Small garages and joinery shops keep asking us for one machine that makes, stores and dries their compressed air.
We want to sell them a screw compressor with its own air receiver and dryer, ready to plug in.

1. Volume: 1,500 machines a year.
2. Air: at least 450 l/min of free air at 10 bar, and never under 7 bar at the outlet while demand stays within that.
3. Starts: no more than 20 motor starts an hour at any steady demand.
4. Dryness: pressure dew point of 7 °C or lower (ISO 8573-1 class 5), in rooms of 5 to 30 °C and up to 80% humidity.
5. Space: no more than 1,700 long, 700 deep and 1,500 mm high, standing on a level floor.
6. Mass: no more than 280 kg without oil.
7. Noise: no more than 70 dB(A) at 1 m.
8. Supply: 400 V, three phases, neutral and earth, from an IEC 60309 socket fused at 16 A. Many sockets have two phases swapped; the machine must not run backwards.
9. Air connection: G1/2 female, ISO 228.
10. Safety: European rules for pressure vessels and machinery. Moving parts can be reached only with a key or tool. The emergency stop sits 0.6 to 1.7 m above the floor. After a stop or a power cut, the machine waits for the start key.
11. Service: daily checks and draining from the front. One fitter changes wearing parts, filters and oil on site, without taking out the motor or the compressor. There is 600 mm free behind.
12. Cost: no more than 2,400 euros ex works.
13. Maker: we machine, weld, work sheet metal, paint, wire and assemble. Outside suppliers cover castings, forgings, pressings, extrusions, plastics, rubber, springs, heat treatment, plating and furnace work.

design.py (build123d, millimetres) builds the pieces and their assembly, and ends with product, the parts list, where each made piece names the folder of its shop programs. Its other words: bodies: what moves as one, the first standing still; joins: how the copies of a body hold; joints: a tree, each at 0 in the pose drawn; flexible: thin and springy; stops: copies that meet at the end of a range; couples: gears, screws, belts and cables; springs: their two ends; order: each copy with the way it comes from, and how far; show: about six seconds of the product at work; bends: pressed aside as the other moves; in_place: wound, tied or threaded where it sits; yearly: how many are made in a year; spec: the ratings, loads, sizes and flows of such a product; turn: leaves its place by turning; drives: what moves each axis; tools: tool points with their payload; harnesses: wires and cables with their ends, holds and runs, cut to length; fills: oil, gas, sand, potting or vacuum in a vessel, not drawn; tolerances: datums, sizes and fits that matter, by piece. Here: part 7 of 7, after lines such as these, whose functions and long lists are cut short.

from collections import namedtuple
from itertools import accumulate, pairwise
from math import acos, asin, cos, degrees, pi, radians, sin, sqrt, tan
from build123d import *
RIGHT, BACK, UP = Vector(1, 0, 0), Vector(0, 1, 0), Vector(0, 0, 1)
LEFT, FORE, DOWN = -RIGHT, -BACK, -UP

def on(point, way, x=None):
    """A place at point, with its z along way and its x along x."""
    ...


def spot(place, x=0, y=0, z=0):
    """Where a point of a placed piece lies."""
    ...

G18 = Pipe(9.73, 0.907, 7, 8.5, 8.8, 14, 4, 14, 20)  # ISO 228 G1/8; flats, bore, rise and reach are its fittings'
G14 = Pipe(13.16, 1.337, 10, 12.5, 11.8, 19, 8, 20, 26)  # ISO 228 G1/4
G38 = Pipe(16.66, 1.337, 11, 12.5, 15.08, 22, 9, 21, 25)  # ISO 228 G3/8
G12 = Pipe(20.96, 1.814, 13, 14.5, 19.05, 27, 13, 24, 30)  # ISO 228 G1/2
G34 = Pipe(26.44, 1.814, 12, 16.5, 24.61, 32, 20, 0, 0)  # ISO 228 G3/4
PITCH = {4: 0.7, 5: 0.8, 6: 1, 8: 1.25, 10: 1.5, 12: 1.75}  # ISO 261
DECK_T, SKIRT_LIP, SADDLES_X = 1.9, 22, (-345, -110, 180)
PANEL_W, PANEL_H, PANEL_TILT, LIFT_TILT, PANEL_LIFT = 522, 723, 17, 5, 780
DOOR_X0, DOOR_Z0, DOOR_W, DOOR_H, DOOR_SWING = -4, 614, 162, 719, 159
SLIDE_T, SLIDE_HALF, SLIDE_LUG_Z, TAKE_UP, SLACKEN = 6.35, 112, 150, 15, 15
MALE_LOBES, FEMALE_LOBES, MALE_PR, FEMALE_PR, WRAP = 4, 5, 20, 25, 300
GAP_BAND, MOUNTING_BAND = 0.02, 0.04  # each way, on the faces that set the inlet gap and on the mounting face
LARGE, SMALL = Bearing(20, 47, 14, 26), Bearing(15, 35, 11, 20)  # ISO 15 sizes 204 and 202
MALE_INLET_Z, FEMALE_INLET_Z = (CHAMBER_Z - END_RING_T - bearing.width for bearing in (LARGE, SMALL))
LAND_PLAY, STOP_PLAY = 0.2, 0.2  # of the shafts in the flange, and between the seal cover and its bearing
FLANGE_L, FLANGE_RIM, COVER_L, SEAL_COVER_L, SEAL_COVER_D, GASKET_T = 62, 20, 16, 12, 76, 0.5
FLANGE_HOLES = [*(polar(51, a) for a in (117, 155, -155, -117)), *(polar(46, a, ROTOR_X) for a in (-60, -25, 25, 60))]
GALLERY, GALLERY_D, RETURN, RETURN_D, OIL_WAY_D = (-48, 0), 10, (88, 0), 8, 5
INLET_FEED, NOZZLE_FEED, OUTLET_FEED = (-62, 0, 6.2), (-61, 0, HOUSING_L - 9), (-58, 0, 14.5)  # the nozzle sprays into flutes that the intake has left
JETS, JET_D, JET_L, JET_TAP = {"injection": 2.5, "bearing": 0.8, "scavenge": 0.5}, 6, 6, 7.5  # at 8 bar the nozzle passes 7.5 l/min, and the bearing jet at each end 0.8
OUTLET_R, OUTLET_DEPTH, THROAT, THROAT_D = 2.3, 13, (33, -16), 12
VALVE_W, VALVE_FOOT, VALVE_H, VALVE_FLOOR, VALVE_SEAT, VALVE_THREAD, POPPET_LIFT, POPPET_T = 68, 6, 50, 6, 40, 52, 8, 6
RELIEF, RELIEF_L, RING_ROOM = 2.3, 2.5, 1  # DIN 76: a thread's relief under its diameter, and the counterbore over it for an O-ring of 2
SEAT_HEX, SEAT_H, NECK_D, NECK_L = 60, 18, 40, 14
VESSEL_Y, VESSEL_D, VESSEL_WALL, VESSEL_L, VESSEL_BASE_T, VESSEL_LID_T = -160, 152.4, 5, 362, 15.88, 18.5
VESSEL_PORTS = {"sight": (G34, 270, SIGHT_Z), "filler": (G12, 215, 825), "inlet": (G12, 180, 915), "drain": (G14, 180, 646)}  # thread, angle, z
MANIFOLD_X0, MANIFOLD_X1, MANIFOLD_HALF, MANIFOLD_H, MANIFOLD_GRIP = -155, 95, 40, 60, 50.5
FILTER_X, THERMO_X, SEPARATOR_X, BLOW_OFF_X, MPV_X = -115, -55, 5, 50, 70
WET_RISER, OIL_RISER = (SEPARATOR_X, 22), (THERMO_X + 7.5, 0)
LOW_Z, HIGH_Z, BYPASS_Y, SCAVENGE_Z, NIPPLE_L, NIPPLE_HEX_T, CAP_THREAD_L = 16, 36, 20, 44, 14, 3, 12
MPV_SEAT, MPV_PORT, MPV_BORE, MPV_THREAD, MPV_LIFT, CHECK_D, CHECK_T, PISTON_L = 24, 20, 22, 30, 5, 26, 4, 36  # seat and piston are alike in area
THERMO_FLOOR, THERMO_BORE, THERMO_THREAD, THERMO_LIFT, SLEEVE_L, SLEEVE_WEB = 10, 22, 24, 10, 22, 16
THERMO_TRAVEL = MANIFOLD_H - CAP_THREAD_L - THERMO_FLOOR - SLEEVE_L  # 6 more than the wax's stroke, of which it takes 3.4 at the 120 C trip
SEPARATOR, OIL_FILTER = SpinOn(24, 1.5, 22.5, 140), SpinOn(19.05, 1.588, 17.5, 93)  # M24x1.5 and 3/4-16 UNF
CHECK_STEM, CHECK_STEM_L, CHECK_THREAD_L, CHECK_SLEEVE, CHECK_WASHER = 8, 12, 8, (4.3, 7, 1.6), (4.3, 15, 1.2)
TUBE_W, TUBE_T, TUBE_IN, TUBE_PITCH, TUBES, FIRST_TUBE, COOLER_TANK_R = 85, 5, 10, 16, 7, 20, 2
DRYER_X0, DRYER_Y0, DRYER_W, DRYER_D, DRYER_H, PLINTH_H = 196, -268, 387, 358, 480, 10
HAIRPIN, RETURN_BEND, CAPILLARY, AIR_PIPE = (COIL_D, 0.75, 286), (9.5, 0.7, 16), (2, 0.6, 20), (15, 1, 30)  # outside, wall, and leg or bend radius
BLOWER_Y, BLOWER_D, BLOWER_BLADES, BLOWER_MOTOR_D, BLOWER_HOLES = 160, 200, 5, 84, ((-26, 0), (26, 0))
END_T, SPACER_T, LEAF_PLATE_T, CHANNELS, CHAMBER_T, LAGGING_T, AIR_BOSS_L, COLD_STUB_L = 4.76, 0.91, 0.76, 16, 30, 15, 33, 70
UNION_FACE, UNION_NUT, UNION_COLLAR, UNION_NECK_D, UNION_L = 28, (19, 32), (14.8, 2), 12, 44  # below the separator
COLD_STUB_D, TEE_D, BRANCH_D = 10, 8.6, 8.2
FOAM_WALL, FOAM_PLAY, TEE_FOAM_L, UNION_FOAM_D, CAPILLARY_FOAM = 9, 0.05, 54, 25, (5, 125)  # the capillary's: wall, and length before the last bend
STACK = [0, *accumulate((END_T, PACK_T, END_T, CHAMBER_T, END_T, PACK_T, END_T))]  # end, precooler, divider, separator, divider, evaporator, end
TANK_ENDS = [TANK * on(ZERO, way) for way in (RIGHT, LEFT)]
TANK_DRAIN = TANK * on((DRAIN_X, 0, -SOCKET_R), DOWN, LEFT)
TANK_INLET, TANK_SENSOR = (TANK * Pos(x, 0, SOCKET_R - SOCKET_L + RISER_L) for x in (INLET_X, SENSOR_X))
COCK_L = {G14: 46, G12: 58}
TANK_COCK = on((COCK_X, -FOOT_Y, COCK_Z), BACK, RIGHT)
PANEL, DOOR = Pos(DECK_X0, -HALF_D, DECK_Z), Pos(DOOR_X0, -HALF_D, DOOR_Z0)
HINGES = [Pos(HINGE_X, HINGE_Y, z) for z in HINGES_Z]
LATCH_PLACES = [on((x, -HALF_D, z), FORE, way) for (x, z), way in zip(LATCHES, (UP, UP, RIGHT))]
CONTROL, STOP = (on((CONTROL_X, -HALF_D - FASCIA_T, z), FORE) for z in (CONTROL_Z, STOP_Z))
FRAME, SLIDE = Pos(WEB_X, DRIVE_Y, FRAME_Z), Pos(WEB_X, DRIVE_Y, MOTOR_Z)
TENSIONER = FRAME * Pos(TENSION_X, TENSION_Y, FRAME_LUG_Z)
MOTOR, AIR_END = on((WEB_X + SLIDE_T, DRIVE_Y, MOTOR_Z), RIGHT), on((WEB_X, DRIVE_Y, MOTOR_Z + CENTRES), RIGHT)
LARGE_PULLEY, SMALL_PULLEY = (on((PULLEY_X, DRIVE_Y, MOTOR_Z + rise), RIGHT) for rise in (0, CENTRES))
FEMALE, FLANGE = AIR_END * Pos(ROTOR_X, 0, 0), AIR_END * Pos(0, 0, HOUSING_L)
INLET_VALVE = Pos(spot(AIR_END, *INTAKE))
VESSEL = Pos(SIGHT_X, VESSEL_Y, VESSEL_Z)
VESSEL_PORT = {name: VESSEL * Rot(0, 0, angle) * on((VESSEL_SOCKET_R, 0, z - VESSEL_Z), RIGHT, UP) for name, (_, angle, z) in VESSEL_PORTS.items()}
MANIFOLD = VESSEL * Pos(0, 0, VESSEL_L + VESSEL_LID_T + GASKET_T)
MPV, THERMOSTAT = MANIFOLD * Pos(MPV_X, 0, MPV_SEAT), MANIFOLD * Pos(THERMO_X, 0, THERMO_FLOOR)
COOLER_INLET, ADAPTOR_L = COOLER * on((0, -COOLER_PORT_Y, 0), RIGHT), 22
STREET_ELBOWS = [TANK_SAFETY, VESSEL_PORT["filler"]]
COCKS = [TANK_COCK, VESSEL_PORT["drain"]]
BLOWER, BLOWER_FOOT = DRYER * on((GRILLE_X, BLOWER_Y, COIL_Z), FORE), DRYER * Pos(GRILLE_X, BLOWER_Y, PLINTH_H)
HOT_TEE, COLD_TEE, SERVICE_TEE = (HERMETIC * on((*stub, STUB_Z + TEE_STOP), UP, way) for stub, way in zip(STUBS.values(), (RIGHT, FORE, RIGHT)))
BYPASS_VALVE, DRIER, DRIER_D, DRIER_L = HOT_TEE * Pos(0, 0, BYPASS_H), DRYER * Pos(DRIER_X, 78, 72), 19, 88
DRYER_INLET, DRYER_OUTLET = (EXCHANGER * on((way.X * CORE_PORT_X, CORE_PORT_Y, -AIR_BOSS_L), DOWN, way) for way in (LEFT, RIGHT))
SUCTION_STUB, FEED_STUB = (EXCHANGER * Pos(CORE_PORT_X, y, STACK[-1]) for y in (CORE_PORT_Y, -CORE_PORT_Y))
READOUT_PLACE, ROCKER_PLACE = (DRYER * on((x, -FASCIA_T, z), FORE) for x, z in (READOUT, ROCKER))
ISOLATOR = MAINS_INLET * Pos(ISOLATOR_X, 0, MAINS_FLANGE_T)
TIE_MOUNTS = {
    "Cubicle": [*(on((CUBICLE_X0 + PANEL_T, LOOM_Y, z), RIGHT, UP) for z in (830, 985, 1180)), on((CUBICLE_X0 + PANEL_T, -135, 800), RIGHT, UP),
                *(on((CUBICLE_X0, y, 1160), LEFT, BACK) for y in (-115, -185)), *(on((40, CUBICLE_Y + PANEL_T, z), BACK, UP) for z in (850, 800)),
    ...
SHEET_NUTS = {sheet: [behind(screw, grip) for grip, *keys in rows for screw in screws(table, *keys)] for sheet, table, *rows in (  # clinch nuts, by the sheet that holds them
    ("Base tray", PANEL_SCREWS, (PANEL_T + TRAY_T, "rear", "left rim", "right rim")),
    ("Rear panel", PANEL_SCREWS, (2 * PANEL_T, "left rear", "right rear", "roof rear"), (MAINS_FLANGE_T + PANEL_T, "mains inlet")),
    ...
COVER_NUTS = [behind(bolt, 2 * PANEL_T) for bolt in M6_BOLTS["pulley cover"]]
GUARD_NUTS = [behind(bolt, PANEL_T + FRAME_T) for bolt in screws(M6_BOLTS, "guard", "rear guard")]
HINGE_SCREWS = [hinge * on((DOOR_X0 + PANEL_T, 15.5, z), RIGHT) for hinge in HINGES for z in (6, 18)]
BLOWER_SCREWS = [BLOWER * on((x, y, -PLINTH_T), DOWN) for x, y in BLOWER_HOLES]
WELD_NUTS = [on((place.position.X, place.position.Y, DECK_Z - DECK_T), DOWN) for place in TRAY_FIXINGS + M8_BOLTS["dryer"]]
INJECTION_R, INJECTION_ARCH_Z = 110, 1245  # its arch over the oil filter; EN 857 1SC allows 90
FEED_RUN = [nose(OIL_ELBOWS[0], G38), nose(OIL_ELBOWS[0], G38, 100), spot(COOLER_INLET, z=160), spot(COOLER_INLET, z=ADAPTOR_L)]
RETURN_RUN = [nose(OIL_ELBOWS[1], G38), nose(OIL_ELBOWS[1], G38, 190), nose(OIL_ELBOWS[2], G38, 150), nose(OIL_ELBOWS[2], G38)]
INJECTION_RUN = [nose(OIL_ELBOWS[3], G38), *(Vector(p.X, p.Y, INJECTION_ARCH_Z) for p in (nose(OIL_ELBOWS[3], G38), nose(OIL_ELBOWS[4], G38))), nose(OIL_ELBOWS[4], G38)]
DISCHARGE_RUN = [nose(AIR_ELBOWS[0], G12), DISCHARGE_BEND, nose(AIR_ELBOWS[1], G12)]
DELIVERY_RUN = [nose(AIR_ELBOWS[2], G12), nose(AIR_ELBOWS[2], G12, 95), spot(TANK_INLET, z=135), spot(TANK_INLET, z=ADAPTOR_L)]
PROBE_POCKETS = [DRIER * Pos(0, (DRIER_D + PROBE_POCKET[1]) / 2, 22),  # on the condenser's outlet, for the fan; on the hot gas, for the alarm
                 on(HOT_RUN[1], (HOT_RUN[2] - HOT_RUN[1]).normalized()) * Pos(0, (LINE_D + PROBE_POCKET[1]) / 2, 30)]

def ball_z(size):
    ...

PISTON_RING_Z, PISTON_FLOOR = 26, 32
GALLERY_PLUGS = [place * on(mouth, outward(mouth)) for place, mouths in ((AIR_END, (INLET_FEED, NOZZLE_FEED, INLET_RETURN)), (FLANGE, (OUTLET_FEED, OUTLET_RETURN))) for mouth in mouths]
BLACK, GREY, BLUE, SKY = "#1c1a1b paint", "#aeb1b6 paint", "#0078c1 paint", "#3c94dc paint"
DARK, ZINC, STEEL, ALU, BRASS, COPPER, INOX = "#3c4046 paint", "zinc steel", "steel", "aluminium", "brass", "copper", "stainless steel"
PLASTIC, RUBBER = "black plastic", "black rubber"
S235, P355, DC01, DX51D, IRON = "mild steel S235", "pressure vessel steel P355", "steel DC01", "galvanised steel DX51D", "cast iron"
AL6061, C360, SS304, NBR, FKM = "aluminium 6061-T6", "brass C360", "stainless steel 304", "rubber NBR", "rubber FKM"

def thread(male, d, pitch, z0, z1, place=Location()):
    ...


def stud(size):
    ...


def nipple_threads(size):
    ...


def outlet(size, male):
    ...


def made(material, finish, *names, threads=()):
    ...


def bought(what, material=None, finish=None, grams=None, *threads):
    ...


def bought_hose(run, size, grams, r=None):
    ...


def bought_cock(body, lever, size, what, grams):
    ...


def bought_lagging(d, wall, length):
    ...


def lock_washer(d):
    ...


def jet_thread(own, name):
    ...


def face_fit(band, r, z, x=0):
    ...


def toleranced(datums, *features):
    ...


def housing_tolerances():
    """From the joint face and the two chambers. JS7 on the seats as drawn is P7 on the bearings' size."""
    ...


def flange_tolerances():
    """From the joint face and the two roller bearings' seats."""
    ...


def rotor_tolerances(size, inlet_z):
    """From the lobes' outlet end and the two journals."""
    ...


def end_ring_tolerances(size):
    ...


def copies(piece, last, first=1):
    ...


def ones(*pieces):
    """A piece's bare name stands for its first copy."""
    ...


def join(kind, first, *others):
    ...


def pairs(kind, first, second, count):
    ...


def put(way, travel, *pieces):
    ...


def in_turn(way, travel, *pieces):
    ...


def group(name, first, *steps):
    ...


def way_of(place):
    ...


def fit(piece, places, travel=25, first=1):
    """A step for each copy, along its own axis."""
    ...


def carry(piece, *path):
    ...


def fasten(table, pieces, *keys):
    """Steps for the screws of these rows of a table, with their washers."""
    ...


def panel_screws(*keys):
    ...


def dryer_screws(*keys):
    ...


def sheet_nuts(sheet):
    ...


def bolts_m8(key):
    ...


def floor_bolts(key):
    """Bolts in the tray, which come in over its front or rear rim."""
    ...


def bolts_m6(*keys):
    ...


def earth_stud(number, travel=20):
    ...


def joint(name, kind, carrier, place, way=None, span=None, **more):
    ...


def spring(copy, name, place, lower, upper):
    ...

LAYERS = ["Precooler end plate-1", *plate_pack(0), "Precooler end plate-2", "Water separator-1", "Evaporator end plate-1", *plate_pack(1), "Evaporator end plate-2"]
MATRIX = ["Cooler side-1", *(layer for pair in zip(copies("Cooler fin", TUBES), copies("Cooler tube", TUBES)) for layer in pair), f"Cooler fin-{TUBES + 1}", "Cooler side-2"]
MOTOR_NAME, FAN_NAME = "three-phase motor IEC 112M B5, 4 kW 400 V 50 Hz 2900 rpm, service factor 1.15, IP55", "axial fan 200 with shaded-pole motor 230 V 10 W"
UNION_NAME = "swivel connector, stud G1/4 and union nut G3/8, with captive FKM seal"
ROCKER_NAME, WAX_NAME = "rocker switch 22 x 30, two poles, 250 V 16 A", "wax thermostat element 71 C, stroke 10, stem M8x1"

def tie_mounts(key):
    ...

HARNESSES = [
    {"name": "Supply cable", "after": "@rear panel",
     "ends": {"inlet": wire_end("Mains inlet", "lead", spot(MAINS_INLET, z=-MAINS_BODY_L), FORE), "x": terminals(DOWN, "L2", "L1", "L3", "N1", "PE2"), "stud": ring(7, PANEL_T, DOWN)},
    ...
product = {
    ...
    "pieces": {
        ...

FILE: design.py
        **made(AL6061, ALU, "Manifold", threads=[*(thread(False, can.d, can.pitch, MANIFOLD_H, MANIFOLD_H - NIPPLE_L, Pos(x, 0)) for x, can in ((SEPARATOR_X, SEPARATOR), (FILTER_X, OIL_FILTER))),
                                                 *(thread(False, d, 1.5, MANIFOLD_H - RELIEF_L, MANIFOLD_H - CAP_THREAD_L - 1, Pos(x, 0)) for x, d in ((MPV_X, MPV_THREAD), (THERMO_X, THERMO_THREAD))),
                                                 jet_thread(MANIFOLD, "scavenge")]),
        **made("free-cutting steel 11SMnPb30", ZINC, "Separator nipple", threads=nipple_threads(SEPARATOR)),
        **made("free-cutting steel 11SMnPb30", ZINC, "Filter nipple", threads=nipple_threads(OIL_FILTER)),
        **made(C360, BRASS, "Check poppet", "Pressure valve piston"),
        **made(C360, BRASS, "Scavenge jet", "Injection nozzle", "Bearing jet", threads=[thread(True, JET_D, PITCH[JET_D], 0, JET_L)]),
        **made(FKM, RUBBER, "Check seal"),
        "Check seal sleeve": bought("spacer sleeve 4.3 x 7 x 1.6", SS304, INOX), "Check seal washer": bought("large washer 4.3 x 15 x 1.2", SS304, INOX),
        "Check seal screw": bought("ISO4762 M4x8 with locking patch", SS304, INOX),
        **made(C360, BRASS, "Thermostat sleeve", threads=[thread(False, 8, 1, SLEEVE_WEB - 4, SLEEVE_WEB)]),
        **made(AL6061, ALU, "Pressure valve cap", threads=[thread(True, MPV_THREAD, 1.5, -RELIEF_L, -CAP_THREAD_L)]),
        **made(AL6061, ALU, "Thermostat cap", threads=[thread(True, THERMO_THREAD, 1.5, -RELIEF_L, -CAP_THREAD_L)]),
        **made("aluminium 6063-T6", ALU, "Cooler tank", "Cooler tube"),
        **made("aluminium 3003 brazing sheet", ALU, "Cooler fin", "Oil fin", "Cooler side"),
        "Sight glass": bought("oil sight glass G3/4 with captive FKM seal, 16 bar", BRASS, BRASS, 70, stud(G34)),
        "Vessel safety valve": bought("safety valve G1/2, 14 bar", BRASS, BRASS, 140, stud(G12)),  # the vessel sees 11.1 bar before a spent separator
        "Filler plug": bought("filler plug G1/2 with captive FKM seal", STEEL, ZINC, None, stud(G12)),
        **dict.fromkeys(("Manifold plug", "Drain plug"), bought("screw plug G1/4 with captive FKM seal", STEEL, ZINC, None, stud(G14))),
        "Manifold screw": bought("ISO4762 M8x60 with locking patch"),
        "Oil separator": bought("spin-on air-oil separator 76 x 140, M24x1.5", STEEL, "white paint", 480, thread(False, SEPARATOR.d, SEPARATOR.pitch, 4, 18)),
        "Oil filter": bought("spin-on oil filter 76 x 93, 3/4-16", STEEL, "white paint", 340, thread(False, OIL_FILTER.d, OIL_FILTER.pitch, 4, 18)),
        "Wax capsule": bought(WAX_NAME, BRASS, BRASS, None, thread(True, 8, 1, SLEEVE_WEB - 4, SLEEVE_L + 10)), "Wax capsule pin": bought(WAX_NAME, SS304, INOX),
        "Blow-off valve": bought("solenoid valve 2/2, normally open, G1/8, 24 V 6 W", BRASS, PLASTIC, 140, stud(G18)),
        "Pressure transducer": bought("pressure sensor 16 bar, 4 to 20 mA, 10 to 45 V, G1/4", SS304, INOX, 80, stud(G14)),
        "Pilot elbow": bought("push-in elbow G1/8 x 6 with FKM seals", BRASS, "nickel", None, stud(G18)),
        "Oil elbow": bought("adjustable stud elbow G3/8", STEEL, ZINC, None, stud(G38), outlet(G38, True)),
        "Air elbow": bought("adjustable stud elbow G1/2", STEEL, ZINC, None, stud(G12), outlet(G12, True)),
        "Oil adaptor": bought("straight adaptor G3/8", STEEL, ZINC, None, stud(G38), thread(True, G38.d, G38.pitch, 8, ADAPTOR_L)),
        "Air adaptor": bought("straight adaptor G1/2", STEEL, ZINC, None, stud(G12), thread(True, G12.d, G12.pitch, 8, ADAPTOR_L)),
        "Cooler feed hose": bought_hose(FEED_RUN, G38, 200), "Cooler return hose": bought_hose(RETURN_RUN, G38, 230),
        "Injection hose": bought_hose(INJECTION_RUN, G38, 220, INJECTION_R),
        "Discharge hose": bought_hose(DISCHARGE_RUN, G12, 240), "Delivery hose": bought_hose(DELIVERY_RUN, G12, 310),
        # dryer
        **made(DC01, BLACK, "Dryer base"), **made(DC01, GREY, "Dryer front", "Dryer rear", "Drain cover"),
        **made(DC01, SKY, "Dryer left side", "Dryer right side", "Dryer lid"),
        **made(DC01, BLACK, "Dryer grille"),
        **made(DX51D, ZINC, "Condenser frame", "Fan bracket", "Exchanger stand"),
        **made(AL6061, ALU, "Dryer spacer"),
        **made("PC", "#b9bdbf plastic", "Dryer fascia"),
        **made("aluminium 1050-H14", BLACK, "Condenser fins"),
        **made(COPPER, COPPER, "Hairpin tube", "Return bend", "Hot-gas pipe", "Liquid pipe", "Suction pipe", "Bypass pipe", "Probe pocket"),
        "Capillary": {"folder": "capillary", "material": COPPER, "finish": COPPER, "flexible": True},
        **made(SS304, INOX, "Precooler end plate", "Evaporator end plate", "Channel frame", "Parting plate", "Water separator", "Air boss", "Suction stub", "Capillary stub", "Exchanger post"),
        **made("foam", "dark grey foam", "Rear insulation", "Front insulation", "Corner insulation"),
        "Stub lagging": bought_lagging(COLD_STUB_D, FOAM_WALL, COLD_STUB_L - LAGGING_T), "Suction lagging": bought_lagging(6, FOAM_WALL, 365), "Tee lagging": bought_lagging(8, FOAM_WALL, TEE_FOAM_L),
        "Capillary lagging": bought_lagging(CAPILLARY[0], CAPILLARY_FOAM[0], 170), "Union lagging": bought_lagging(UNION_FOAM_D, FOAM_WALL, UNION_L - LAGGING_T),
        "Demister": bought("knitted stainless mesh pad 52 x 50 x 30", SS304, INOX, 25),
        "Dew-point probe": bought("temperature sensor NTC 10k, G1/8, 16 bar", SS304, INOX, 25, stud(G18)),
        "Pipe probe": bought("temperature sensor NTC 10k in a sleeve 6 x 50", SS304, INOX, 8),
        "Access valve": bought("refrigerant access valve 1/4 flare with cap, solder tube 1/4", BRASS, BRASS, 20),
        "Dryer controller": bought("panel refrigeration controller 71 x 29, 230 V", "ABS", "#2b3233 plastic", 140),
        "Dryer switch": bought(ROCKER_NAME, "PA6", PLASTIC), "Dryer rocker": bought(ROCKER_NAME, "PA6", "#2f3b38 plastic"),
        "Terminal strip": bought("screw terminal block, three ways, 2.5 mm2, 450 V 24 A, with fixing lugs", "PA6", "white plastic", 12),
        "Condenser fan motor": bought(FAN_NAME, ALU, DARK, 800, *(thread(False, 4, PITCH[4], 0, 8, Pos(x, y)) for x, y in BLOWER_HOLES)),
        "Condenser fan": bought(FAN_NAME, ALU, DARK, 300),
        "Refrigerant compressor": bought("hermetic refrigerant compressor R513A, 230 V 160 W, with relay and overload", STEEL, BLACK, 7200),
        "Compressor grommet": bought("compressor mounting grommet 24 x 18", "rubber EPDM", RUBBER),
        "Grommet sleeve": bought("spacer sleeve 6.6 x 11 x 18", STEEL, ZINC), "Compressor washer": bought("large washer ISO 7093 6.4 x 18 x 1.6", STEEL, ZINC),
        "Compressor bolt": bought("ISO4017 M6x25 with locking patch"), "Clinch nut": bought("CLINCH M6"),
        "Tee": bought("solder tee 1/4", COPPER, COPPER),
        "Hot-gas valve": bought("hot-gas bypass valve, solder ends 1/4", BRASS, BRASS, 220),
        "Filter-drier": bought("spun copper filter-drier 15 g", COPPER, COPPER, 50),
        "Low-pressure switch": bought("cartridge pressure switch 250 V 6 A, solder end 1/4", COPPER, PLASTIC, 60),
        "Condensate drain": bought("level-sensing condensate drain G1/4, 16 bar, 230 V 2 W, IP65", ALU, PLASTIC, 550, thread(False, G14.d, G14.pitch, 0, G14.depth)),
        "Union nipple": bought("long reducing nipple G1/4 x G3/8", SS304, INOX, None, stud(G14), thread(True, G38.d, G38.pitch, UNION_FACE - G38.stud, UNION_FACE)),
        "Union nut": bought(UNION_NAME, SS304, INOX, None, thread(False, G38.d, G38.pitch, UNION_NUT[0], UNION_FACE + UNION_COLLAR[1])),
        "Union tail": bought(UNION_NAME, SS304, INOX, None, thread(True, G14.d, G14.pitch, UNION_L, UNION_L + G14.stud)),
        **bought_cock("Outlet valve", "Outlet lever", G12, "ball valve G1/2 with lever, 30 bar", 180),
        # fasteners
        "Panel screw": bought("ISO7045 M5x10 serrated under the head"), "Dryer screw": bought("ISO7045 M5x10 serrated under the head", None, "blackened steel"),
        "Sheet nut": bought("CLINCH M5"),
        "Lid washer": bought("wide conical lock washer NF E 25-511 for M5, with earthing teeth", STEEL, "blackened steel"),
        "Washer M8": lock_washer(8), "Bolt M8": bought("ISO4017 M8x20"), "Long bolt M8": bought("ISO4017 M8x30"), "Nut M8": bought("ISO7040 M8"),
        "Washer M6": lock_washer(6), "Bolt M6": bought("ISO4017 M6x16"),
        "Hinge screw": bought("ISO7380 M4x6 with locking patch"), "Fan motor screw": bought("ISO7380 M4x8 with locking patch"),
    },
    "tolerances": {
        "Rotor housing": housing_tolerances(), "Discharge flange": flange_tolerances(),
        "Male rotor": rotor_tolerances(LARGE, MALE_INLET_Z), "Female rotor": rotor_tolerances(SMALL, FEMALE_INLET_Z),
        "Male end ring": end_ring_tolerances(LARGE), "Female end ring": end_ring_tolerances(SMALL),
        "Seal cover": toleranced([{"at": (0, SEAL_COVER_D / 2 - 2, -GASKET_T)}], face_fit(GAP_BAND, LARGE.outside / 2 - 2, MALE_INLET_Z - STOP_PLAY)),
    },
    "bodies": {
        "frame": ["Tank shell-1"],
        "motor slide": [*ones("Motor slide", "Slide nut", "Motor case", "Eye bolt"), *copies("Motor washer", 4), *copies("Motor bolt", 4), *copies("Motor nut plate", 2)],
        "tension bolt": ["Tension bolt-1", *copies("Tension nut", 2)],
        "motor": [*ones("Motor shaft", "Motor key", "Motor taper bush", "Motor pulley", "Cooling fan"), *copies("Bush screw", 2), *copies("Fan sleeve", 3), *copies("Washer M6", 3), *copies("Bolt M6", 3)],
        "male rotor": [*ones("Male rotor", "Rotor key", "Rotor taper bush", "Rotor pulley", "Shaft sleeve", "Circlip", "Male shim", "Male lock nut"),
                       *copies("Male roller inner ring", 2), *copies("Male thrust inner ring", 2), *copies("Bush screw", 4, 3)],
        "female rotor": [*ones("Female rotor", "Female shim", "Female lock nut"), *copies("Female roller inner ring", 2), *copies("Female thrust inner ring", 2)],
        "inlet valve": ones("Inlet poppet", "Inlet seal"),
        "pressure valve": ones("Pressure valve piston", "Piston O-ring"),
        "check valve": ones("Check poppet", "Check seal", "Check seal sleeve", "Check seal washer", "Check seal screw"),
        "thermostat": ones("Thermostat sleeve", "Wax capsule"),
        "condenser fan": ones("Condenser fan"),
        "front panel": [*ones("Front panel", "Front foam"), *copies("Latch housing", 2), *copies("Latch nut", 2)],
        "door": [*ones("Door", "Door fascia", "Controller bezel", "Controller lens", "Keypad", "Controller board", "Display", "Controller back", "Stop legend disc",
                       "Stop collar", "Stop contact block", "Latch housing-3", "Latch nut-3", "Earth stud-2", "Earth lock washer-2", "Earth nut-2"),
                 *copies("Contact pill", 4), *copies("Controller screw", 4), *copies("Hinge eye leaf", 2), *copies("Hinge screw", 4), *tie_mounts("Door")],
        **{name: [f"Latch insert-{k}", f"Latch cam-{k}", f"Cam washer-{k}", f"Cam screw-{k}"] for k, name in enumerate(("left latch", "right latch", "door latch"), 1)},
        "isolator": ones("Isolator knob"),
        "emergency stop": ones("Stop button"),
        "dryer switch": ones("Dryer rocker"),
        "tank drain": ["Drain lever-1"], "oil drain": ["Drain lever-2"], "outlet valve": ones("Outlet lever"),
    },
    "joins": [
        *join("weld", "Tank shell", *copies("Backing ring", 2), *copies("Tank head", 2), *copies("Large socket", 2), *copies("Small socket", 2), "Inlet socket", "Transducer socket",
              *copies("Foot", 4), *copies("Saddle", len(SADDLES_X)), "Platform"),  # MAG
        *pairs("weld", "Tank head", "Inspection boss", 2),
        *join("weld", "Platform", *copies("Weld nut", len(WELD_NUTS))), *join("weld", "Drive frame", *copies("Guard nut", 4)), *join("weld", "Motor slide", "Slide nut"),  # projection welds
        *join("weld", "Cubicle", "Door frame"),  # spot welds
        *join("weld", "Drive frame", "Front runner", "Rear runner"),  # MAG
        *join("weld", "Vessel shell", *copies("Vessel backing ring", 2), "Vessel base", "Vessel lid", "Large socket-3", "Large socket-4", "Small socket-3", "Sight socket"),  # MAG
        *join("weld", "Vessel lid", "Vessel baffle", "Dip tube"),
        *join("crimp", "Air pipe", *copies("Pipe elbow", 2)), *join("crimp", "Drain tube", "Drain elbow", "Drain connector"),  # compression rings under nuts, which can be undone
        *(row for panel, foam in (("Front panel", "Front foam"), ("Rear panel", "Rear foam"), ("Right side", "Side foam"), ("Roof", "Roof foam"),
                                  ("Left side", "Duct foam"), ("Left side", "Jamb seal"), ("Top rail", "Rail seal"), ("Door frame", "Door seal"),
                                  ("Door", "Door fascia"), ("Dryer front", "Dryer fascia"), ("Controller bezel", "Controller lens")) for row in join("glue", panel, foam)),
        *(row for key in TIE_MOUNTS for row in join("glue", key, *tie_mounts(key))),
        *join("glue", "Corner insulation", "Front insulation", "Rear insulation"), *join("glue", "Front insulation", "Rear insulation"),  # the seams are sealed against vapour
        *(row for pipe, foam in (("Suction stub", "Stub lagging-1"), ("Capillary stub", "Stub lagging-2"), ("Suction pipe", "Suction lagging"),
                                 ("Capillary", "Capillary lagging"), ("Tee-2", "Tee lagging")) for row in join("glue", pipe, foam)),
        *pairs("glue", "Probe pocket", "Pipe probe", 2),  # heat-conducting cement
        *join("solder", "Display", "Controller board"), *join("overmould", "Keypad", *copies("Contact pill", 4)),
        # self-clinching studs and nuts: the press makes the sheet flow into their knurl and undercut
        *([f"Earth stud-{k}", f"{sheet}-1", "press"] for k, sheet in enumerate(("Cubicle", "Door", "Dryer base", "Dryer base", "Dryer front", "Dryer rear", "Rear panel"), 1)),
        *(row for sheet in SHEET_NUTS for step in sheet_nuts(sheet) for row in join("press", sheet, *step["put"])), *join("press", "Dryer base", *copies("Clinch nut", 4)),
        *join("snap", "DIN rail-1", *copies("Terminal", 9), *copies("Earth terminal", 3), *copies("End bracket", 2)), *join("snap", "DIN rail-2", "Motor starter", "Phase relay", "Dryer contactor"),
        *join("snap", "DIN rail-3", *copies("Fuse holder", 4)), *join("snap", "Dryer front", "Dryer controller", "Dryer switch"),
        *join("press", "Motor taper bush", "Motor shaft"), *join("press", "Rotor taper bush", "Male rotor"),  # two screws wedge each slit bush onto its keyed shaft
        *join("press", "Male rotor", *copies("Male roller inner ring", 2), *copies("Male thrust inner ring", 2), "Shaft sleeve"),
        *join("press", "Female rotor", *copies("Female roller inner ring", 2), *copies("Female thrust inner ring", 2)),
        *join("press", "Rotor housing", "Male roller outer ring-1", "Female roller outer ring-1", "Male end ring", "Female end ring", *copies("Dowel", 2)),
        *join("press", "Discharge flange", "Male roller outer ring-2", "Female roller outer ring-2"),
        *join("snap", "Male rotor", "Circlip"),
        *join("press", "Shaft seal", "Seal cover"), *join("rests", "Wax capsule pin", "Manifold"),  # the wax pushes the pin against its seat
        *join("glue", "Rotor housing", "Injection nozzle", "Bearing jet-2"), *join("glue", "Bearing jet-1", "Discharge flange"), *join("glue", "Scavenge jet", "Manifold"),  # screwed in with a locking compound that can be undone
        *([a, b, "braze"] for stack in (MATRIX, LAYERS) for a, b in pairwise(stack)),
        *(row for tank in copies("Cooler tank", 2) for row in join("braze", tank, *copies("Cooler tube", TUBES))), *pairs("braze", "Cooler tube", "Oil fin", TUBES),
        *join("braze", LAYERS[0], *copies("Air boss", 2), *copies("Exchanger post", 4)), *join("braze", LAYERS[-1], "Suction stub", "Capillary stub", *copies("Exchanger post", 4)),
        *(row for pack in ("Condenser fins", "Condenser frame") for row in join("crimp", pack, *copies("Hairpin tube", 4))),  # the tubes are expanded into their holes
        *(row for k in range(1, 4) for row in join("solder", f"Return bend-{k}", *copies("Hairpin tube", k + 1, k))),  # brazed with a torch, as are all the next
        *join("solder", "Refrigerant compressor", *copies("Tee", 3)), *join("solder", "Tee-3", "Low-pressure switch", "Access valve"),
        *join("solder", "Filter-drier", "Probe pocket-1"), *join("solder", "Hot-gas pipe", "Probe pocket-2"),
        *join("solder", "Hot-gas pipe", "Tee-1", "Hairpin tube-4"), *join("solder", "Liquid pipe", "Hairpin tube-1", "Filter-drier"),
        *join("solder", "Capillary", "Filter-drier", "Capillary stub"), *join("solder", "Suction pipe", "Suction stub", "Tee-2"),
        *join("solder", "Hot-gas valve", "Tee-1", "Bypass pipe"), *join("solder", "Bypass pipe", "Tee-2"),
    ],
    "joints": [
        # the four motor bolts are slackened before the tension bolt is turned, and then clamp the slide; its two nuts are locked on each other
        joint("tension bolt", "hinge", "frame", TENSIONER, DOWN, [-TAKE_UP * 360 / PITCH[10], SLACKEN * 360 / PITCH[10]], holds_by=["Tension nut-1", "Drive frame-1"]),
        joint("motor slide", "slide", "frame", SLIDE, UP, [-TAKE_UP, SLACKEN]),
        joint("motor", "hinge", "motor slide", MOTOR),
        joint("male rotor", "hinge", "frame", AIR_END),
        joint("female rotor", "hinge", "frame", FEMALE),
        # suction opens the inlet valve, the vessel's pressure the pressure and check valves, and the wax the thermostat
        joint("inlet valve", "slide", "frame", INLET_VALVE * Pos(0, 0, VALVE_FLOOR), DOWN, [0, POPPET_LIFT]),
        joint("pressure valve", "slide", "frame", MPV, UP, [0, MPV_LIFT]),
        joint("check valve", "slide", "frame", MPV, UP, [0, MPV_LIFT], after={"pressure valve": MPV_LIFT}),
        joint("thermostat", "slide", "frame", THERMOSTAT, UP, [0, THERMO_TRAVEL]),
        joint("condenser fan", "hinge", "frame", BLOWER),
        joint("front panel", "turn-slide", "frame", PANEL * Pos(PANEL_W / 2, 0), UP.rotate(Axis.X, LIFT_TILT), {"slide": [0, PANEL_LIFT], "turn": [0, PANEL_TILT]}, about=RIGHT,
              after={"left latch": 90, "right latch": 90, "front panel.turn": LIFT_TILT}, comes_out=True, holds_by="hand"),
        joint("left latch", "hinge", "front panel", LATCH_PLACES[0], BACK, [0, 90], holds_by=["Latch insert-1", "Latch housing-1"]),
        joint("right latch", "hinge", "front panel", LATCH_PLACES[1], FORE, [0, 90], holds_by=["Latch insert-2", "Latch housing-2"]),
        joint("door", "hinge", "frame", HINGES[0], DOWN, [0, DOOR_SWING], after={"door latch": 90}),
        joint("door latch", "hinge", "door", LATCH_PLACES[2], BACK, [0, 90], holds_by=["Latch insert-3", "Latch housing-3"]),
        joint("isolator", "hinge", "frame", ISOLATOR, FORE, [0, 90], holds_by=["Isolator knob-1", "Mains inlet-1"]),
        joint("emergency stop", "slide", "door", STOP, BACK, [0, 4]),
        joint("dryer switch", "hinge", "frame", ROCKER_PLACE, RIGHT, [0, 22]),
        # the oil drain runs only once its plug is screwed out
        *(joint(name, "hinge", "frame", place * on((0, 0, ball_z(size)), RIGHT), None, [0, 90], holds_by=pair) for name, place, size, pair in (
            ("tank drain", COCKS[0], G14, ["Drain lever-1", "Drain valve-1"]), ("oil drain", COCKS[1], G14, ["Drain lever-2", "Drain valve-2"]),
            ("outlet valve", DRYER_OUTLET, G12, ["Outlet lever-1", "Outlet valve-1"]))),
    ],
    "couples": [
        {"follows": "male rotor", "drive": "motor", "between": ["Rotor pulley-1", "Motor pulley-1"], "belt": "Belt-1"},
        {"follows": "female rotor", "drive": "male rotor", "ratio": -MALE_LOBES / FEMALE_LOBES, "between": ["Female rotor-1", "Male rotor-1"]},
        {"follows": "motor slide", "drive": "tension bolt", "ratio": PITCH[10] / 360, "between": ["Slide nut-1", "Tension bolt-1"]},
    ],
    "bends": [[belt, "Motor pulley-1"] for belt in copies("Belt", 2)],  # the take-up follows the belts as they stretch and wear
    "stops": [
        {"joint": "inlet valve", "at": 0, "between": ["Inlet seal-1", "Inlet valve seat-1"]},
        {"joint": "inlet valve", "at": POPPET_LIFT, "between": ["Inlet poppet-1", "Inlet valve body-1"]},
        {"joint": "check valve", "at": 0, "between": ["Check poppet-1", "Manifold-1"]},
        {"joint": "pressure valve", "at": 0, "between": ["Pressure valve piston-1", "Check poppet-1"]},
        {"joint": "pressure valve", "at": MPV_LIFT, "between": ["Pressure valve piston-1", "Pressure valve cap-1"]},
        {"joint": "thermostat", "at": 0, "between": ["Thermostat sleeve-1", "Manifold-1"]},
        {"joint": "thermostat", "at": THERMO_TRAVEL, "between": ["Thermostat sleeve-1", "Thermostat cap-1"]},
    ],
    "springs": [
        spring("Inlet spring-1", "inlet", INLET_VALVE * Pos(0, 0, VALVE_FLOOR), "frame", "inlet valve"),
        spring("Check spring-1", "check", MPV * Pos(0, 0, CHECK_T + CHECK_STEM_L), "check valve", "pressure valve"),
        spring("Pressure valve spring-1", "pressure", MPV * Pos(0, 0, CHECK_T + PISTON_FLOOR), "pressure valve", "frame"),
        spring("Thermostat spring-1", "thermostat", THERMOSTAT * Pos(0, 0, SLEEVE_WEB), "thermostat", "frame"),
    ],
    "drives": [
        {"joint": "motor", "by": ["Motor case-1", "Motor shaft-1"], "rated": 13.2, "peak": 40, "speed": 2900 * 6, "brake": False},
        {"joint": "condenser fan", "by": ["Condenser fan motor-1", "Condenser fan-1"], "rated": 0.07, "peak": 0.1, "speed": 1300 * 6, "brake": False},
    ],
    "tools": [],  # it carries no work and no tool
    "fills": [{"in": "Vessel shell-1", "of": "mineral oil", "litres": 3}],
    "harnesses": HARNESSES,
    "order": [
        # receiver
        {"put": ["Tank shell-1"]},
        *fit("Backing ring", TANK_ENDS), *fit("Tank head", TANK_ENDS), *fit("Inspection boss", TANK_ENDS),
        put(BACK, 25, "Large socket-1", "Large socket-2", "Small socket-2"), put(DOWN, 25, "Small socket-1", *copies("Foot", 4)),
        put(UP, 120, "Inlet socket", "Transducer socket", *copies("Saddle", len(SADDLES_X))),
        group("platform", "Platform", put(DOWN, 20, *copies("Weld nut", len(WELD_NUTS)))), put(UP, 220, "@platform"),
        *fit("Plug seal", TANK_ENDS), *fit("Inspection plug", TANK_ENDS), put(BACK, 25, "Street elbow-1", "Pressure gauge", "Pipe elbow-1"), put(UP, 20, "Safety valve-1"), put(DOWN, 15, "Drain elbow"),
        group("drain", "Drain bracket", put(BACK, 20, "Drain valve-1", "Drain lever-1"), put(FORE, 20, "Hose tail"), put(BACK, 20, "Drain connector")),
        put(FORE, 90, "@drain"), *bolts_m8("bracket"), put(BACK, 15, "Nut M8-5"), {"put": ["Drain tube-1"], "in_place": "threaded"},
        # air end; the inlet bearings come apart: their inner rings are pressed onto the rotors, and slide into the rollers with them
        group("air end", "Rotor housing", put(FORE, 35, "Injection nozzle", "Bearing jet-2"),
              put(RIGHT, 100, "Male roller outer ring-1", "Female roller outer ring-1"), put(RIGHT, 100, "Male end ring", "Female end ring"), put(RIGHT, 15, *copies("Dowel", 2)),
              group("female rotor", "Female rotor", put(LEFT, 20, "Female roller inner ring-1")),
              group("rotors", "Male rotor", put(LEFT, 85, "Male roller inner ring-1"), put(BACK, 30, "@female rotor")), put(RIGHT, 175, "@rotors"),
              group("discharge flange", "Discharge flange", put(LEFT, 10, "Bearing jet-1", "Flange O-ring", *copies("Gallery O-ring", 2))), put(RIGHT, 65, "@discharge flange"),
              put(RIGHT, 45, *copies("Flange screw", len(FLANGE_HOLES))), put(RIGHT, 45, "Male shim", "Female shim"),
              *(put(RIGHT, 45, f"{name} outer ring-{k}", f"{name} inner ring-{k}") for row, k in (("roller", 2), ("thrust", 1), ("thrust", 2)) for name in (f"Male {row}", f"Female {row}")),
              put(RIGHT, 15, "Male lock nut", "Female lock nut", "Male clamp ring", "Female clamp ring"), put(RIGHT, 15, "Outlet gasket"), put(RIGHT, 15, "Outlet cover"), put(RIGHT, 30, *copies("Cover screw", 6)),
              put(LEFT, 65, "Shaft sleeve"), put(LEFT, 65, "Seal gasket"),
              group("seal cover", "Seal cover", put(RIGHT, 20, "Shaft seal")), put(LEFT, 65, "@seal cover"), put(LEFT, 25, *copies("Seal cover screw", 4)),
              put(LEFT, 45, "Circlip"), *fit("Gallery plug", GALLERY_PLUGS), put(RIGHT, 50, "Temperature probe"),
              put(DOWN, 20, "Air elbow-1"), put(FORE, 20, "Oil elbow-5"), put(BACK, 20, "Pilot elbow-2"),
              put(UP, 10, "Inlet O-ring"), put(UP, 20, "Inlet valve body"), put(UP, 65, *copies("Inlet valve screw", 4)),
              put(UP, 50, "Inlet spring"), group("inlet poppet", "Inlet poppet", put(UP, 10, "Inlet seal")), put(UP, 50, "@inlet poppet"),
              put(UP, 10, "Seat O-ring"), put(UP, 20, "Inlet valve seat"), put(RIGHT, 15, "Pilot elbow-3")),
        # drive
        group("tray", "Base tray", *sheet_nuts("Base tray")), put(UP, 40, "@tray"), *bolts_m8("tray"), put(UP, 20, *copies("Rubber mount", 4)),
        group("drive frame", "Drive frame", *fit("Guard nut", GUARD_NUTS), put(RIGHT, 60, "Front runner", "Rear runner")), put(UP, 30, "@drive frame"), put(UP, 20, *copies("Nut M8", 4)),
        group("slide", "Motor slide", put(UP, 10, "Slide nut")), put(RIGHT, 60, "@slide"), put(RIGHT, 80, "Motor case", "Motor shaft"), put(UP, 20, "Eye bolt"),
        carry("Motor nut plate-1", RIGHT * 5, UP * 20, BACK * 25, UP * 100), carry("Motor nut plate-2", RIGHT * 5, DOWN * 25, RIGHT * 340),
        put(LEFT, 20, *copies("Motor washer", 4)), put(LEFT, 50, *copies("Motor bolt", 4)), put(UP, 20, "Air adaptor", "Pressure transducer"),
        put(UP, 10, "Tension washer"), put(RIGHT, 40, "Tension nut-1"), put(RIGHT, 40, "Tension nut-2"), put(UP, 125, "Tension bolt"),

        put(RIGHT, 70, "@air end"), *bolts_m8("air end"),
        put(UP, 10, "Motor key", "Rotor key"), put(LEFT, 40, "Motor pulley", "Rotor pulley"), put(LEFT, 40, "Motor taper bush", "Rotor taper bush"),
        put(LEFT, 25, *copies("Bush screw", 4)),
        group("cooler", MATRIX[0], *in_turn(LEFT, 15, *MATRIX[1:]), put(FORE, 340, *copies("Oil fin", TUBES)), put(FORE, 20, "Cooler tank-1"), put(BACK, 20, "Cooler tank-2")),
        group("duct", "Fan duct", *sheet_nuts("Fan duct"), *fit("Clinch nut", COVER_NUTS, first=5), put(LEFT, 140, "@cooler"), *bolts_m6("cooler front", "cooler rear"),
              put(RIGHT, 20, "Oil adaptor", "Oil elbow-2"), put(LEFT, 20, "Pulley cover"), *bolts_m6("pulley cover")),
        carry("@duct", UP * 30, LEFT * 200), *floor_bolts("duct"), put(LEFT, 170, "Cooling fan"), put(LEFT, 10, *copies("Fan sleeve", 3)), *bolts_m6("fan"),
        {"put": copies("Belt", 2), "in_place": "wound"},  # over the fan and through the duct's eye, as at each change
        group("rear guard", "Rear belt guard", *sheet_nuts("Rear belt guard")),
        carry("@rear guard", UP * 108, BACK * 330), *bolts_m6("rear guard"),
        # cubicle and door, before the vessel hides the hinges' screws
        group("cubicle", "Cubicle", *sheet_nuts("Cubicle"), group("door frame", "Door frame", *sheet_nuts("Door frame")), put(FORE, 40, "@door frame"),
              *earth_stud(1, 160), put(BACK, 20, *copies("Large gland", 2), "Small gland-1", *copies("Sensor gland", 3)),
              *(carry(nut, FORE * 30, UP * 20, FORE * 130) for nut in (*copies("Large gland nut", 2), "Small gland nut-1")), put(FORE, 160, *copies("DIN rail", 3)),
              *(carry(nut, FORE * 30, RIGHT * 40, FORE * 130) for nut in copies("Sensor gland nut", 3)), carry("Transformer", FORE * 20, DOWN * 15, FORE * 140),
              *(carry(*step["put"], FORE * 100, DOWN * 15, FORE * 60) for step in panel_screws("transformer")),
              *panel_screws("rails"), *in_turn(FORE, 160, *copies("Terminal", 9), *copies("Earth terminal", 3), *copies("End bracket", 2), "Motor starter", *copies("Fuse holder", 4)),
              *in_turn(FORE, 160, "Phase relay", "Dryer contactor"), *fasten(TIE_MOUNTS, ["Tie mount"], "Cubicle")),
        put(UP, 40, "@cubicle"), *floor_bolts("cubicle"), put(FORE, 10, "Door seal"),
        group("door", "Door", *earth_stud(2), put(LEFT, 20, *copies("Hinge eye leaf", 2)), *fit("Hinge screw", HINGE_SCREWS),
              put(DOWN, 20, *copies("Hinge pin leaf", 2)), put(FORE, 10, "Door fascia"), put(BACK, 20, *tie_mounts("Door")),
              group("board", "Controller board", put(FORE, 10, "Display")), group("keypad", "Keypad", put(BACK, 5, *copies("Contact pill", 4))),
              group("controller", "Controller bezel", put(FORE, 10, "Controller lens"), put(BACK, 20, "@keypad"), put(BACK, 20, "@board")),
              put(FORE, 20, "@controller"), put(BACK, 20, "Controller back"), put(BACK, 40, *copies("Controller screw", 4)),
              put(FORE, 10, "Stop legend disc"), put(FORE, 30, "Stop collar", "Stop button"), put(BACK, 30, "Stop contact block"),
              put(FORE, 30, "Latch housing-3", "Latch insert-3"), put(BACK, 30, "Latch nut-3"), *in_turn(BACK, 15, "Latch cam-3", "Cam washer-3", "Cam screw-3")),
        carry("@door", LEFT * 18, FORE * 70), *panel_screws("jamb"),
        # oil circuit
        group("vessel", "Vessel shell", put(DOWN, 20, "Vessel backing ring-1"), put(UP, 20, "Vessel backing ring-2"), put(DOWN, 20, "Vessel base"),
              *(put(way_of(VESSEL_PORT[name]), 20, socket) for name, socket in zip(VESSEL_PORTS, ("Sight socket", "Large socket-3", "Large socket-4", "Small socket-3"))),
              group("vessel lid", "Vessel lid", put(DOWN, 20, "Dip tube", "Vessel baffle")), put(UP, VESSEL_L, "@vessel lid"),
              put(FORE, 20, "Sight glass"), put(LEFT, 20, "Air elbow-2"), put(LEFT, 20, "Drain valve-2", "Drain lever-2"), put(LEFT, 15, "Drain plug")),
        put(UP, 40, "@vessel"), *bolts_m8("vessel"), *fit("Street elbow", STREET_ELBOWS[1:], first=2), put(UP, 20, "Filler plug"),
        put(UP, 10, "Manifold gasket"),
        group("manifold", "Manifold", put(FORE, 25, "Scavenge jet"), put(RIGHT, 15, "Manifold plug-1"), put(BACK, 15, "Manifold plug-2"), put(UP, 40, "Separator nipple", "Filter nipple"),
              group("check poppet", "Check poppet", *in_turn(DOWN, 10, "Check seal", "Check seal sleeve", "Check seal washer", "Check seal screw")), put(UP, 40, "@check poppet"),
              put(UP, 25, "Check spring"), group("piston", "Pressure valve piston", put(UP, 15, "Piston O-ring")), put(UP, 40, "@piston"), put(UP, 10, "Pressure valve spring", "Pressure cap O-ring"), put(UP, 50, "Pressure valve cap"),
              group("thermostat", "Thermostat sleeve", put(DOWN, 30, "Wax capsule", "Wax capsule pin")), put(UP, 60, "@thermostat"),
              put(UP, 40, "Thermostat spring", "Thermostat O-ring"), put(UP, 30, "Thermostat cap"),
              put(FORE, 20, "Blow-off valve"), put(FORE, 20, "Oil elbow-1", "Oil elbow-4", "Pilot elbow-1"), put(LEFT, 20, "Oil elbow-3"), put(BACK, 20, "Air elbow-3")),
        put(UP, 20, "@manifold"), put(UP, 65, *copies("Manifold screw", 4)), put(BACK, 20, "Vessel safety valve"), put(UP, 50, "Oil separator", "Oil filter"),
        *({"put": ones(hose), "in_place": "threaded"} for hose in ("Discharge hose", "Delivery hose", "Injection hose", "Cooler feed hose", "Cooler return hose")),
        put(UP, 20, "Air filter base"), put(UP, 20, "Air filter element", "Air filter end cap"), put(UP, 65, "Air filter cover"),
        # panels
        group("rear panel", "Rear panel", *sheet_nuts("Rear panel"), *earth_stud(7), put(BACK, 70, "Mains inlet", "Isolator knob"), *panel_screws("mains inlet"), put(FORE, 20, "Rear foam")),
        put(BACK, 60, "@rear panel"), *panel_screws("rear"),
        group("left side", "Left side", put(RIGHT, 30, "Duct foam"), put(FORE, 10, "Jamb seal")), put(LEFT, 40, "@left side"), *panel_screws("left rim", "left rear", "left duct"),
        group("right side", "Right side", put(RIGHT, 20, "Small gland-2"), put(LEFT, 20, "Side foam", "Small gland nut-2")), put(RIGHT, 30, "@right side"), *panel_screws("right rim", "right jamb", "right front", "right rear"),
        carry("Belt guard", FORE * 130, UP * 25, FORE * 200), *bolts_m6("guard"), *panel_screws("guard"), carry("Duct hatch", FORE * 60, RIGHT * 25, FORE * 100), *panel_screws("hatch"),
        group("front panel", "Front panel", *(put(FORE, 30, f"Latch housing-{k}", f"Latch insert-{k}") for k in (1, 2)), put(BACK, 30, *copies("Latch nut", 2)),
              put(BACK, 30, "Front foam"), *(put(BACK, 15, *copies(piece, 2)) for piece in ("Latch cam", "Cam washer", "Cam screw"))),
        {"put": ["@front panel"], "turn": {"at": PANEL.position, "axis": RIGHT, "angle": LIFT_TILT}, "from": UP.rotate(Axis.X, LIFT_TILT), "travel": 20},
        group("top rail", "Top rail", *sheet_nuts("Top rail"), put(FORE, 10, "Rail seal")),
        put(UP, 65, "@top rail"), *panel_screws("rail left"), carry(*panel_screws("rail right")[0]["put"], LEFT * 15, BACK * 30, UP * 60),
        group("roof", "Roof", put(DOWN, 30, "Roof foam")), put(UP, 40, "@roof"), *panel_screws("roof rear", "roof left", "roof right"),
        # dryer
        group("exchanger", LAYERS[0], put(BACK, 30, *copies("Exchanger post", 4)),
              *in_turn(FORE, STACK[-1], *LAYERS[1:2 * CHANNELS + 2], "Demister", *LAYERS[2 * CHANNELS + 2:]), put(BACK, 10, *copies("Air boss", 2)), put(FORE, 10, "Suction stub", "Capillary stub")),
        group("condenser", "Condenser frame", *sheet_nuts("Condenser frame"), put(FORE, 60, "Condenser fins"), put(LEFT, 300, *copies("Hairpin tube", 4)), put(RIGHT, 15, *copies("Return bend", 3), "Liquid pipe"),
              put(UP, 15, "Filter-drier"), put(FORE, 25, "Dryer grille"), *dryer_screws("grille left", "grille right")),
        group("dryer", "Dryer base", *sheet_nuts("Dryer base"), put(DOWN, 20, *copies("Clinch nut", 4)), *earth_stud(3), *earth_stud(4), put(UP, 10, "Terminal strip"), *dryer_screws("terminals"),
              group("dryer front", "Dryer front", *earth_stud(5)), put(UP, 10, "@dryer front"),
              group("dryer rear", "Dryer rear", *sheet_nuts("Dryer rear"), *earth_stud(6)), put(UP, 10, "@dryer rear"), *dryer_screws("front", "rear"),
              put(BACK, 30, "@condenser"), *dryer_screws("condenser"), put(BACK, 15, "Small gland-3"), put(FORE, 15, "Small gland nut-3"), *fasten(TIE_MOUNTS, ["Tie mount"], "Dryer base"),
              group("stand", "Exchanger stand", *sheet_nuts("Exchanger stand")), carry("@stand", UP * 8, FORE * 16, UP * DRYER_H), *dryer_screws("stand foot", "stand legs"),
              group("condenser fan", "Fan bracket", put(FORE, 10, "Condenser fan motor", "Condenser fan"), *fit("Fan motor screw", BLOWER_SCREWS)),
              put(BACK, 40, "@condenser fan"), *dryer_screws("blower"),
              group("refrigerant compressor", "Refrigerant compressor", put(DOWN, 15, *copies("Compressor grommet", 4))), put(UP, 20, "@refrigerant compressor"),
              put(UP, 25, *copies("Grommet sleeve", 4)), put(UP, 10, *copies("Compressor washer", 4)), put(UP, 30, *copies("Compressor bolt", 4)),
              group("cold block", "@exchanger", put(DOWN, 15, "Union nipple"), put(LEFT, 30, "Dew-point probe"), put(BACK, 60, "Rear insulation")), put(FORE, 40, "@cold block"), *bolts_m6("exchanger"),
              put(UP, 12, *copies("Tee", 3)), put(UP, 12, "Low-pressure switch"), put(RIGHT, 12, "Hot-gas pipe", "Access valve"), put(FORE, 12, "Suction pipe"),
              put(BACK, 12, "Probe pocket-1"), put(UP, 12, "Probe pocket-2"), *fit("Pipe probe", PROBE_POCKETS, 45),
              group("bypass", "Hot-gas valve", put(LEFT, 12, "Bypass pipe")), put(UP, 12, "@bypass"), {"put": ones("Capillary"), "in_place": "wound"},
              carry("Front insulation", FORE * 20, LEFT * 100), carry("Corner insulation", FORE * 5, RIGHT * 40, UP * 240),
              group("condensate drain", "Condensate drain", put(UP, 15, "Union tail", "Union nut")), carry("@condensate drain", DOWN * 11, BACK * 120), put(BACK, 100, "Union lagging"),
              put(LEFT, 30, *copies("Stub lagging", 2)), put(BACK, 30, "Tee lagging"), *({"put": ones(foam), "in_place": "opened"} for foam in ("Suction lagging", "Capillary lagging")),
              put(FORE, 10, "Dryer fascia"), put(FORE, 65, "Dryer controller"), put(FORE, 30, "Dryer switch", "Dryer rocker"), *fasten(TIE_MOUNTS, ["Tie mount"], "Dryer front", "Condenser frame")),
        put(UP, 10, *copies("Dryer spacer", 4)), put(UP, 20, "@dryer"), *bolts_m8("dryer"),
        put(BACK, 20, "Pipe elbow-2"), put(BACK, 20, "Outlet valve", "Outlet lever"), put(LEFT, 18, "Air pipe"), put(BACK, 25, "Drain cover"), *dryer_screws("drain cover"),
        carry("Dryer right side", UP * 12, RIGHT * 40), group("dryer hood", "Dryer lid", *sheet_nuts("Dryer lid"), put(LEFT, 20, "Dryer left side"), put(LEFT, 10, *copies("Lid washer", 2)), *dryer_screws("lid left")),
        put(UP, DRYER_H, "@dryer hood"), put(RIGHT, 10, *copies("Lid washer", 4, 3)), *dryer_screws("left", "right", "lid right"),
    ],
    "show": [
        {"move": {"left latch": 90, "right latch": 90, "door latch": 90}, "seconds": 0.5},
        {"move": {"front panel.turn": LIFT_TILT}, "seconds": 0.3},
        {"move": {"door": 90, "front panel.slide": PANEL_LIFT}, "seconds": 1},
        {"move": {"isolator": 90, "dryer switch": 22, "outlet valve": 90}, "seconds": 0.5},
        {"move": {"motor": 1440, "condenser fan": 720, "inlet valve": POPPET_LIFT, "pressure valve": MPV_LIFT, "check valve": MPV_LIFT, "thermostat": THERMO_LIFT}, "seconds": 3, "steady": True},
        {"move": {"door": 0, "front panel.slide": 0, "inlet valve": 0, "pressure valve": 0, "check valve": 0}, "seconds": 1},
        {"move": {"front panel.turn": 0, "tank drain": 90}, "seconds": 0.3},
        {"move": {"left latch": 0, "right latch": 0, "door latch": 0, "tank drain": 0}, "seconds": 0.4},
    ],
    "spec": {
        "size": [1540, 600, 1350],
        "grams": 253000,
        "volts": 400, "watts": 4200,  # the ratings of motor and dryer; at 10 bar, with the motor's losses, it draws about 5250
        "mates": [["Outlet valve-1", "G1/2 port"], ["Motor slide-1", "IEC 112 B5 bell"], ["Motor pulley-1", "taper hub 1610"], ["Rotor pulley-1", "taper hub 1210"],
                  ["Male rotor-1", "keyed shaft 19", SMALL_PULLEY.position, LEFT], ["Door-1", "22 hole"]],
        "loads": [{"in": "Tank shell-1", "bar": 11}, {"in": "Vessel shell-1", "bar": 14}, {"joint": "motor", "newton_metres": 14.5}],
        "flows": [
            {"of": "air", "bar": 1, "in": spot(INLET_VALVE, z=VALVE_H + SEAT_H), "out": spot(INLET_VALVE, z=-8), "open": {"inlet valve": POPPET_LIFT}, "shut": {"inlet valve": 0}},
            {"of": "air", "bar": 10, "in": spot(FLANGE, *THROAT, 5), "out": spot(VESSEL_PORT["inlet"], z=-16), "bore": 8},
            {"of": "oil", "bar": 10, "in": spot(VESSEL, *OIL_RISER, 25), "out": spot(COOLER_INLET, z=-20), "open": {"thermostat": THERMO_LIFT}, "bore": 6},
            {"of": "oil", "bar": 10, "in": spot(COOLER_INLET, z=-20), "out": spot(AIR_END, *GALLERY, NOZZLE_FEED[2] - 10), "open": {"thermostat": THERMO_LIFT}},
            {"of": "refrigerant", "bar": 11, "in": spot(HOT_TEE), "out": spot(DRIER, z=DRIER_L / 2), "bore": 4},
            {"of": "refrigerant", "bar": 2.3, "in": spot(FEED_STUB, z=10), "out": spot(COLD_TEE)},
            {"of": "air", "bar": 10, "in": spot(VESSEL_PORT["inlet"], z=-16), "out": spot(TANK_INLET, z=-20),
             "open": {"pressure valve": MPV_LIFT, "check valve": MPV_LIFT}, "shut": {"pressure valve": 0, "check valve": 0}},
            {"of": "air", "bar": 10, "in": spot(TANK_INLET, z=-20), "out": spot(DRYER_OUTLET, z=COCK_L[G12] - 5), "open": {"outlet valve": 90}, "shut": {"outlet valve": 0}},
            {"of": "water", "bar": 10, "in": spot(TANK_DRAIN, z=-14), "out": spot(TANK_COCK, z=-30), "open": {"tank drain": 90}, "shut": {"tank drain": 0}, "bore": 6},
        ],
    },
}
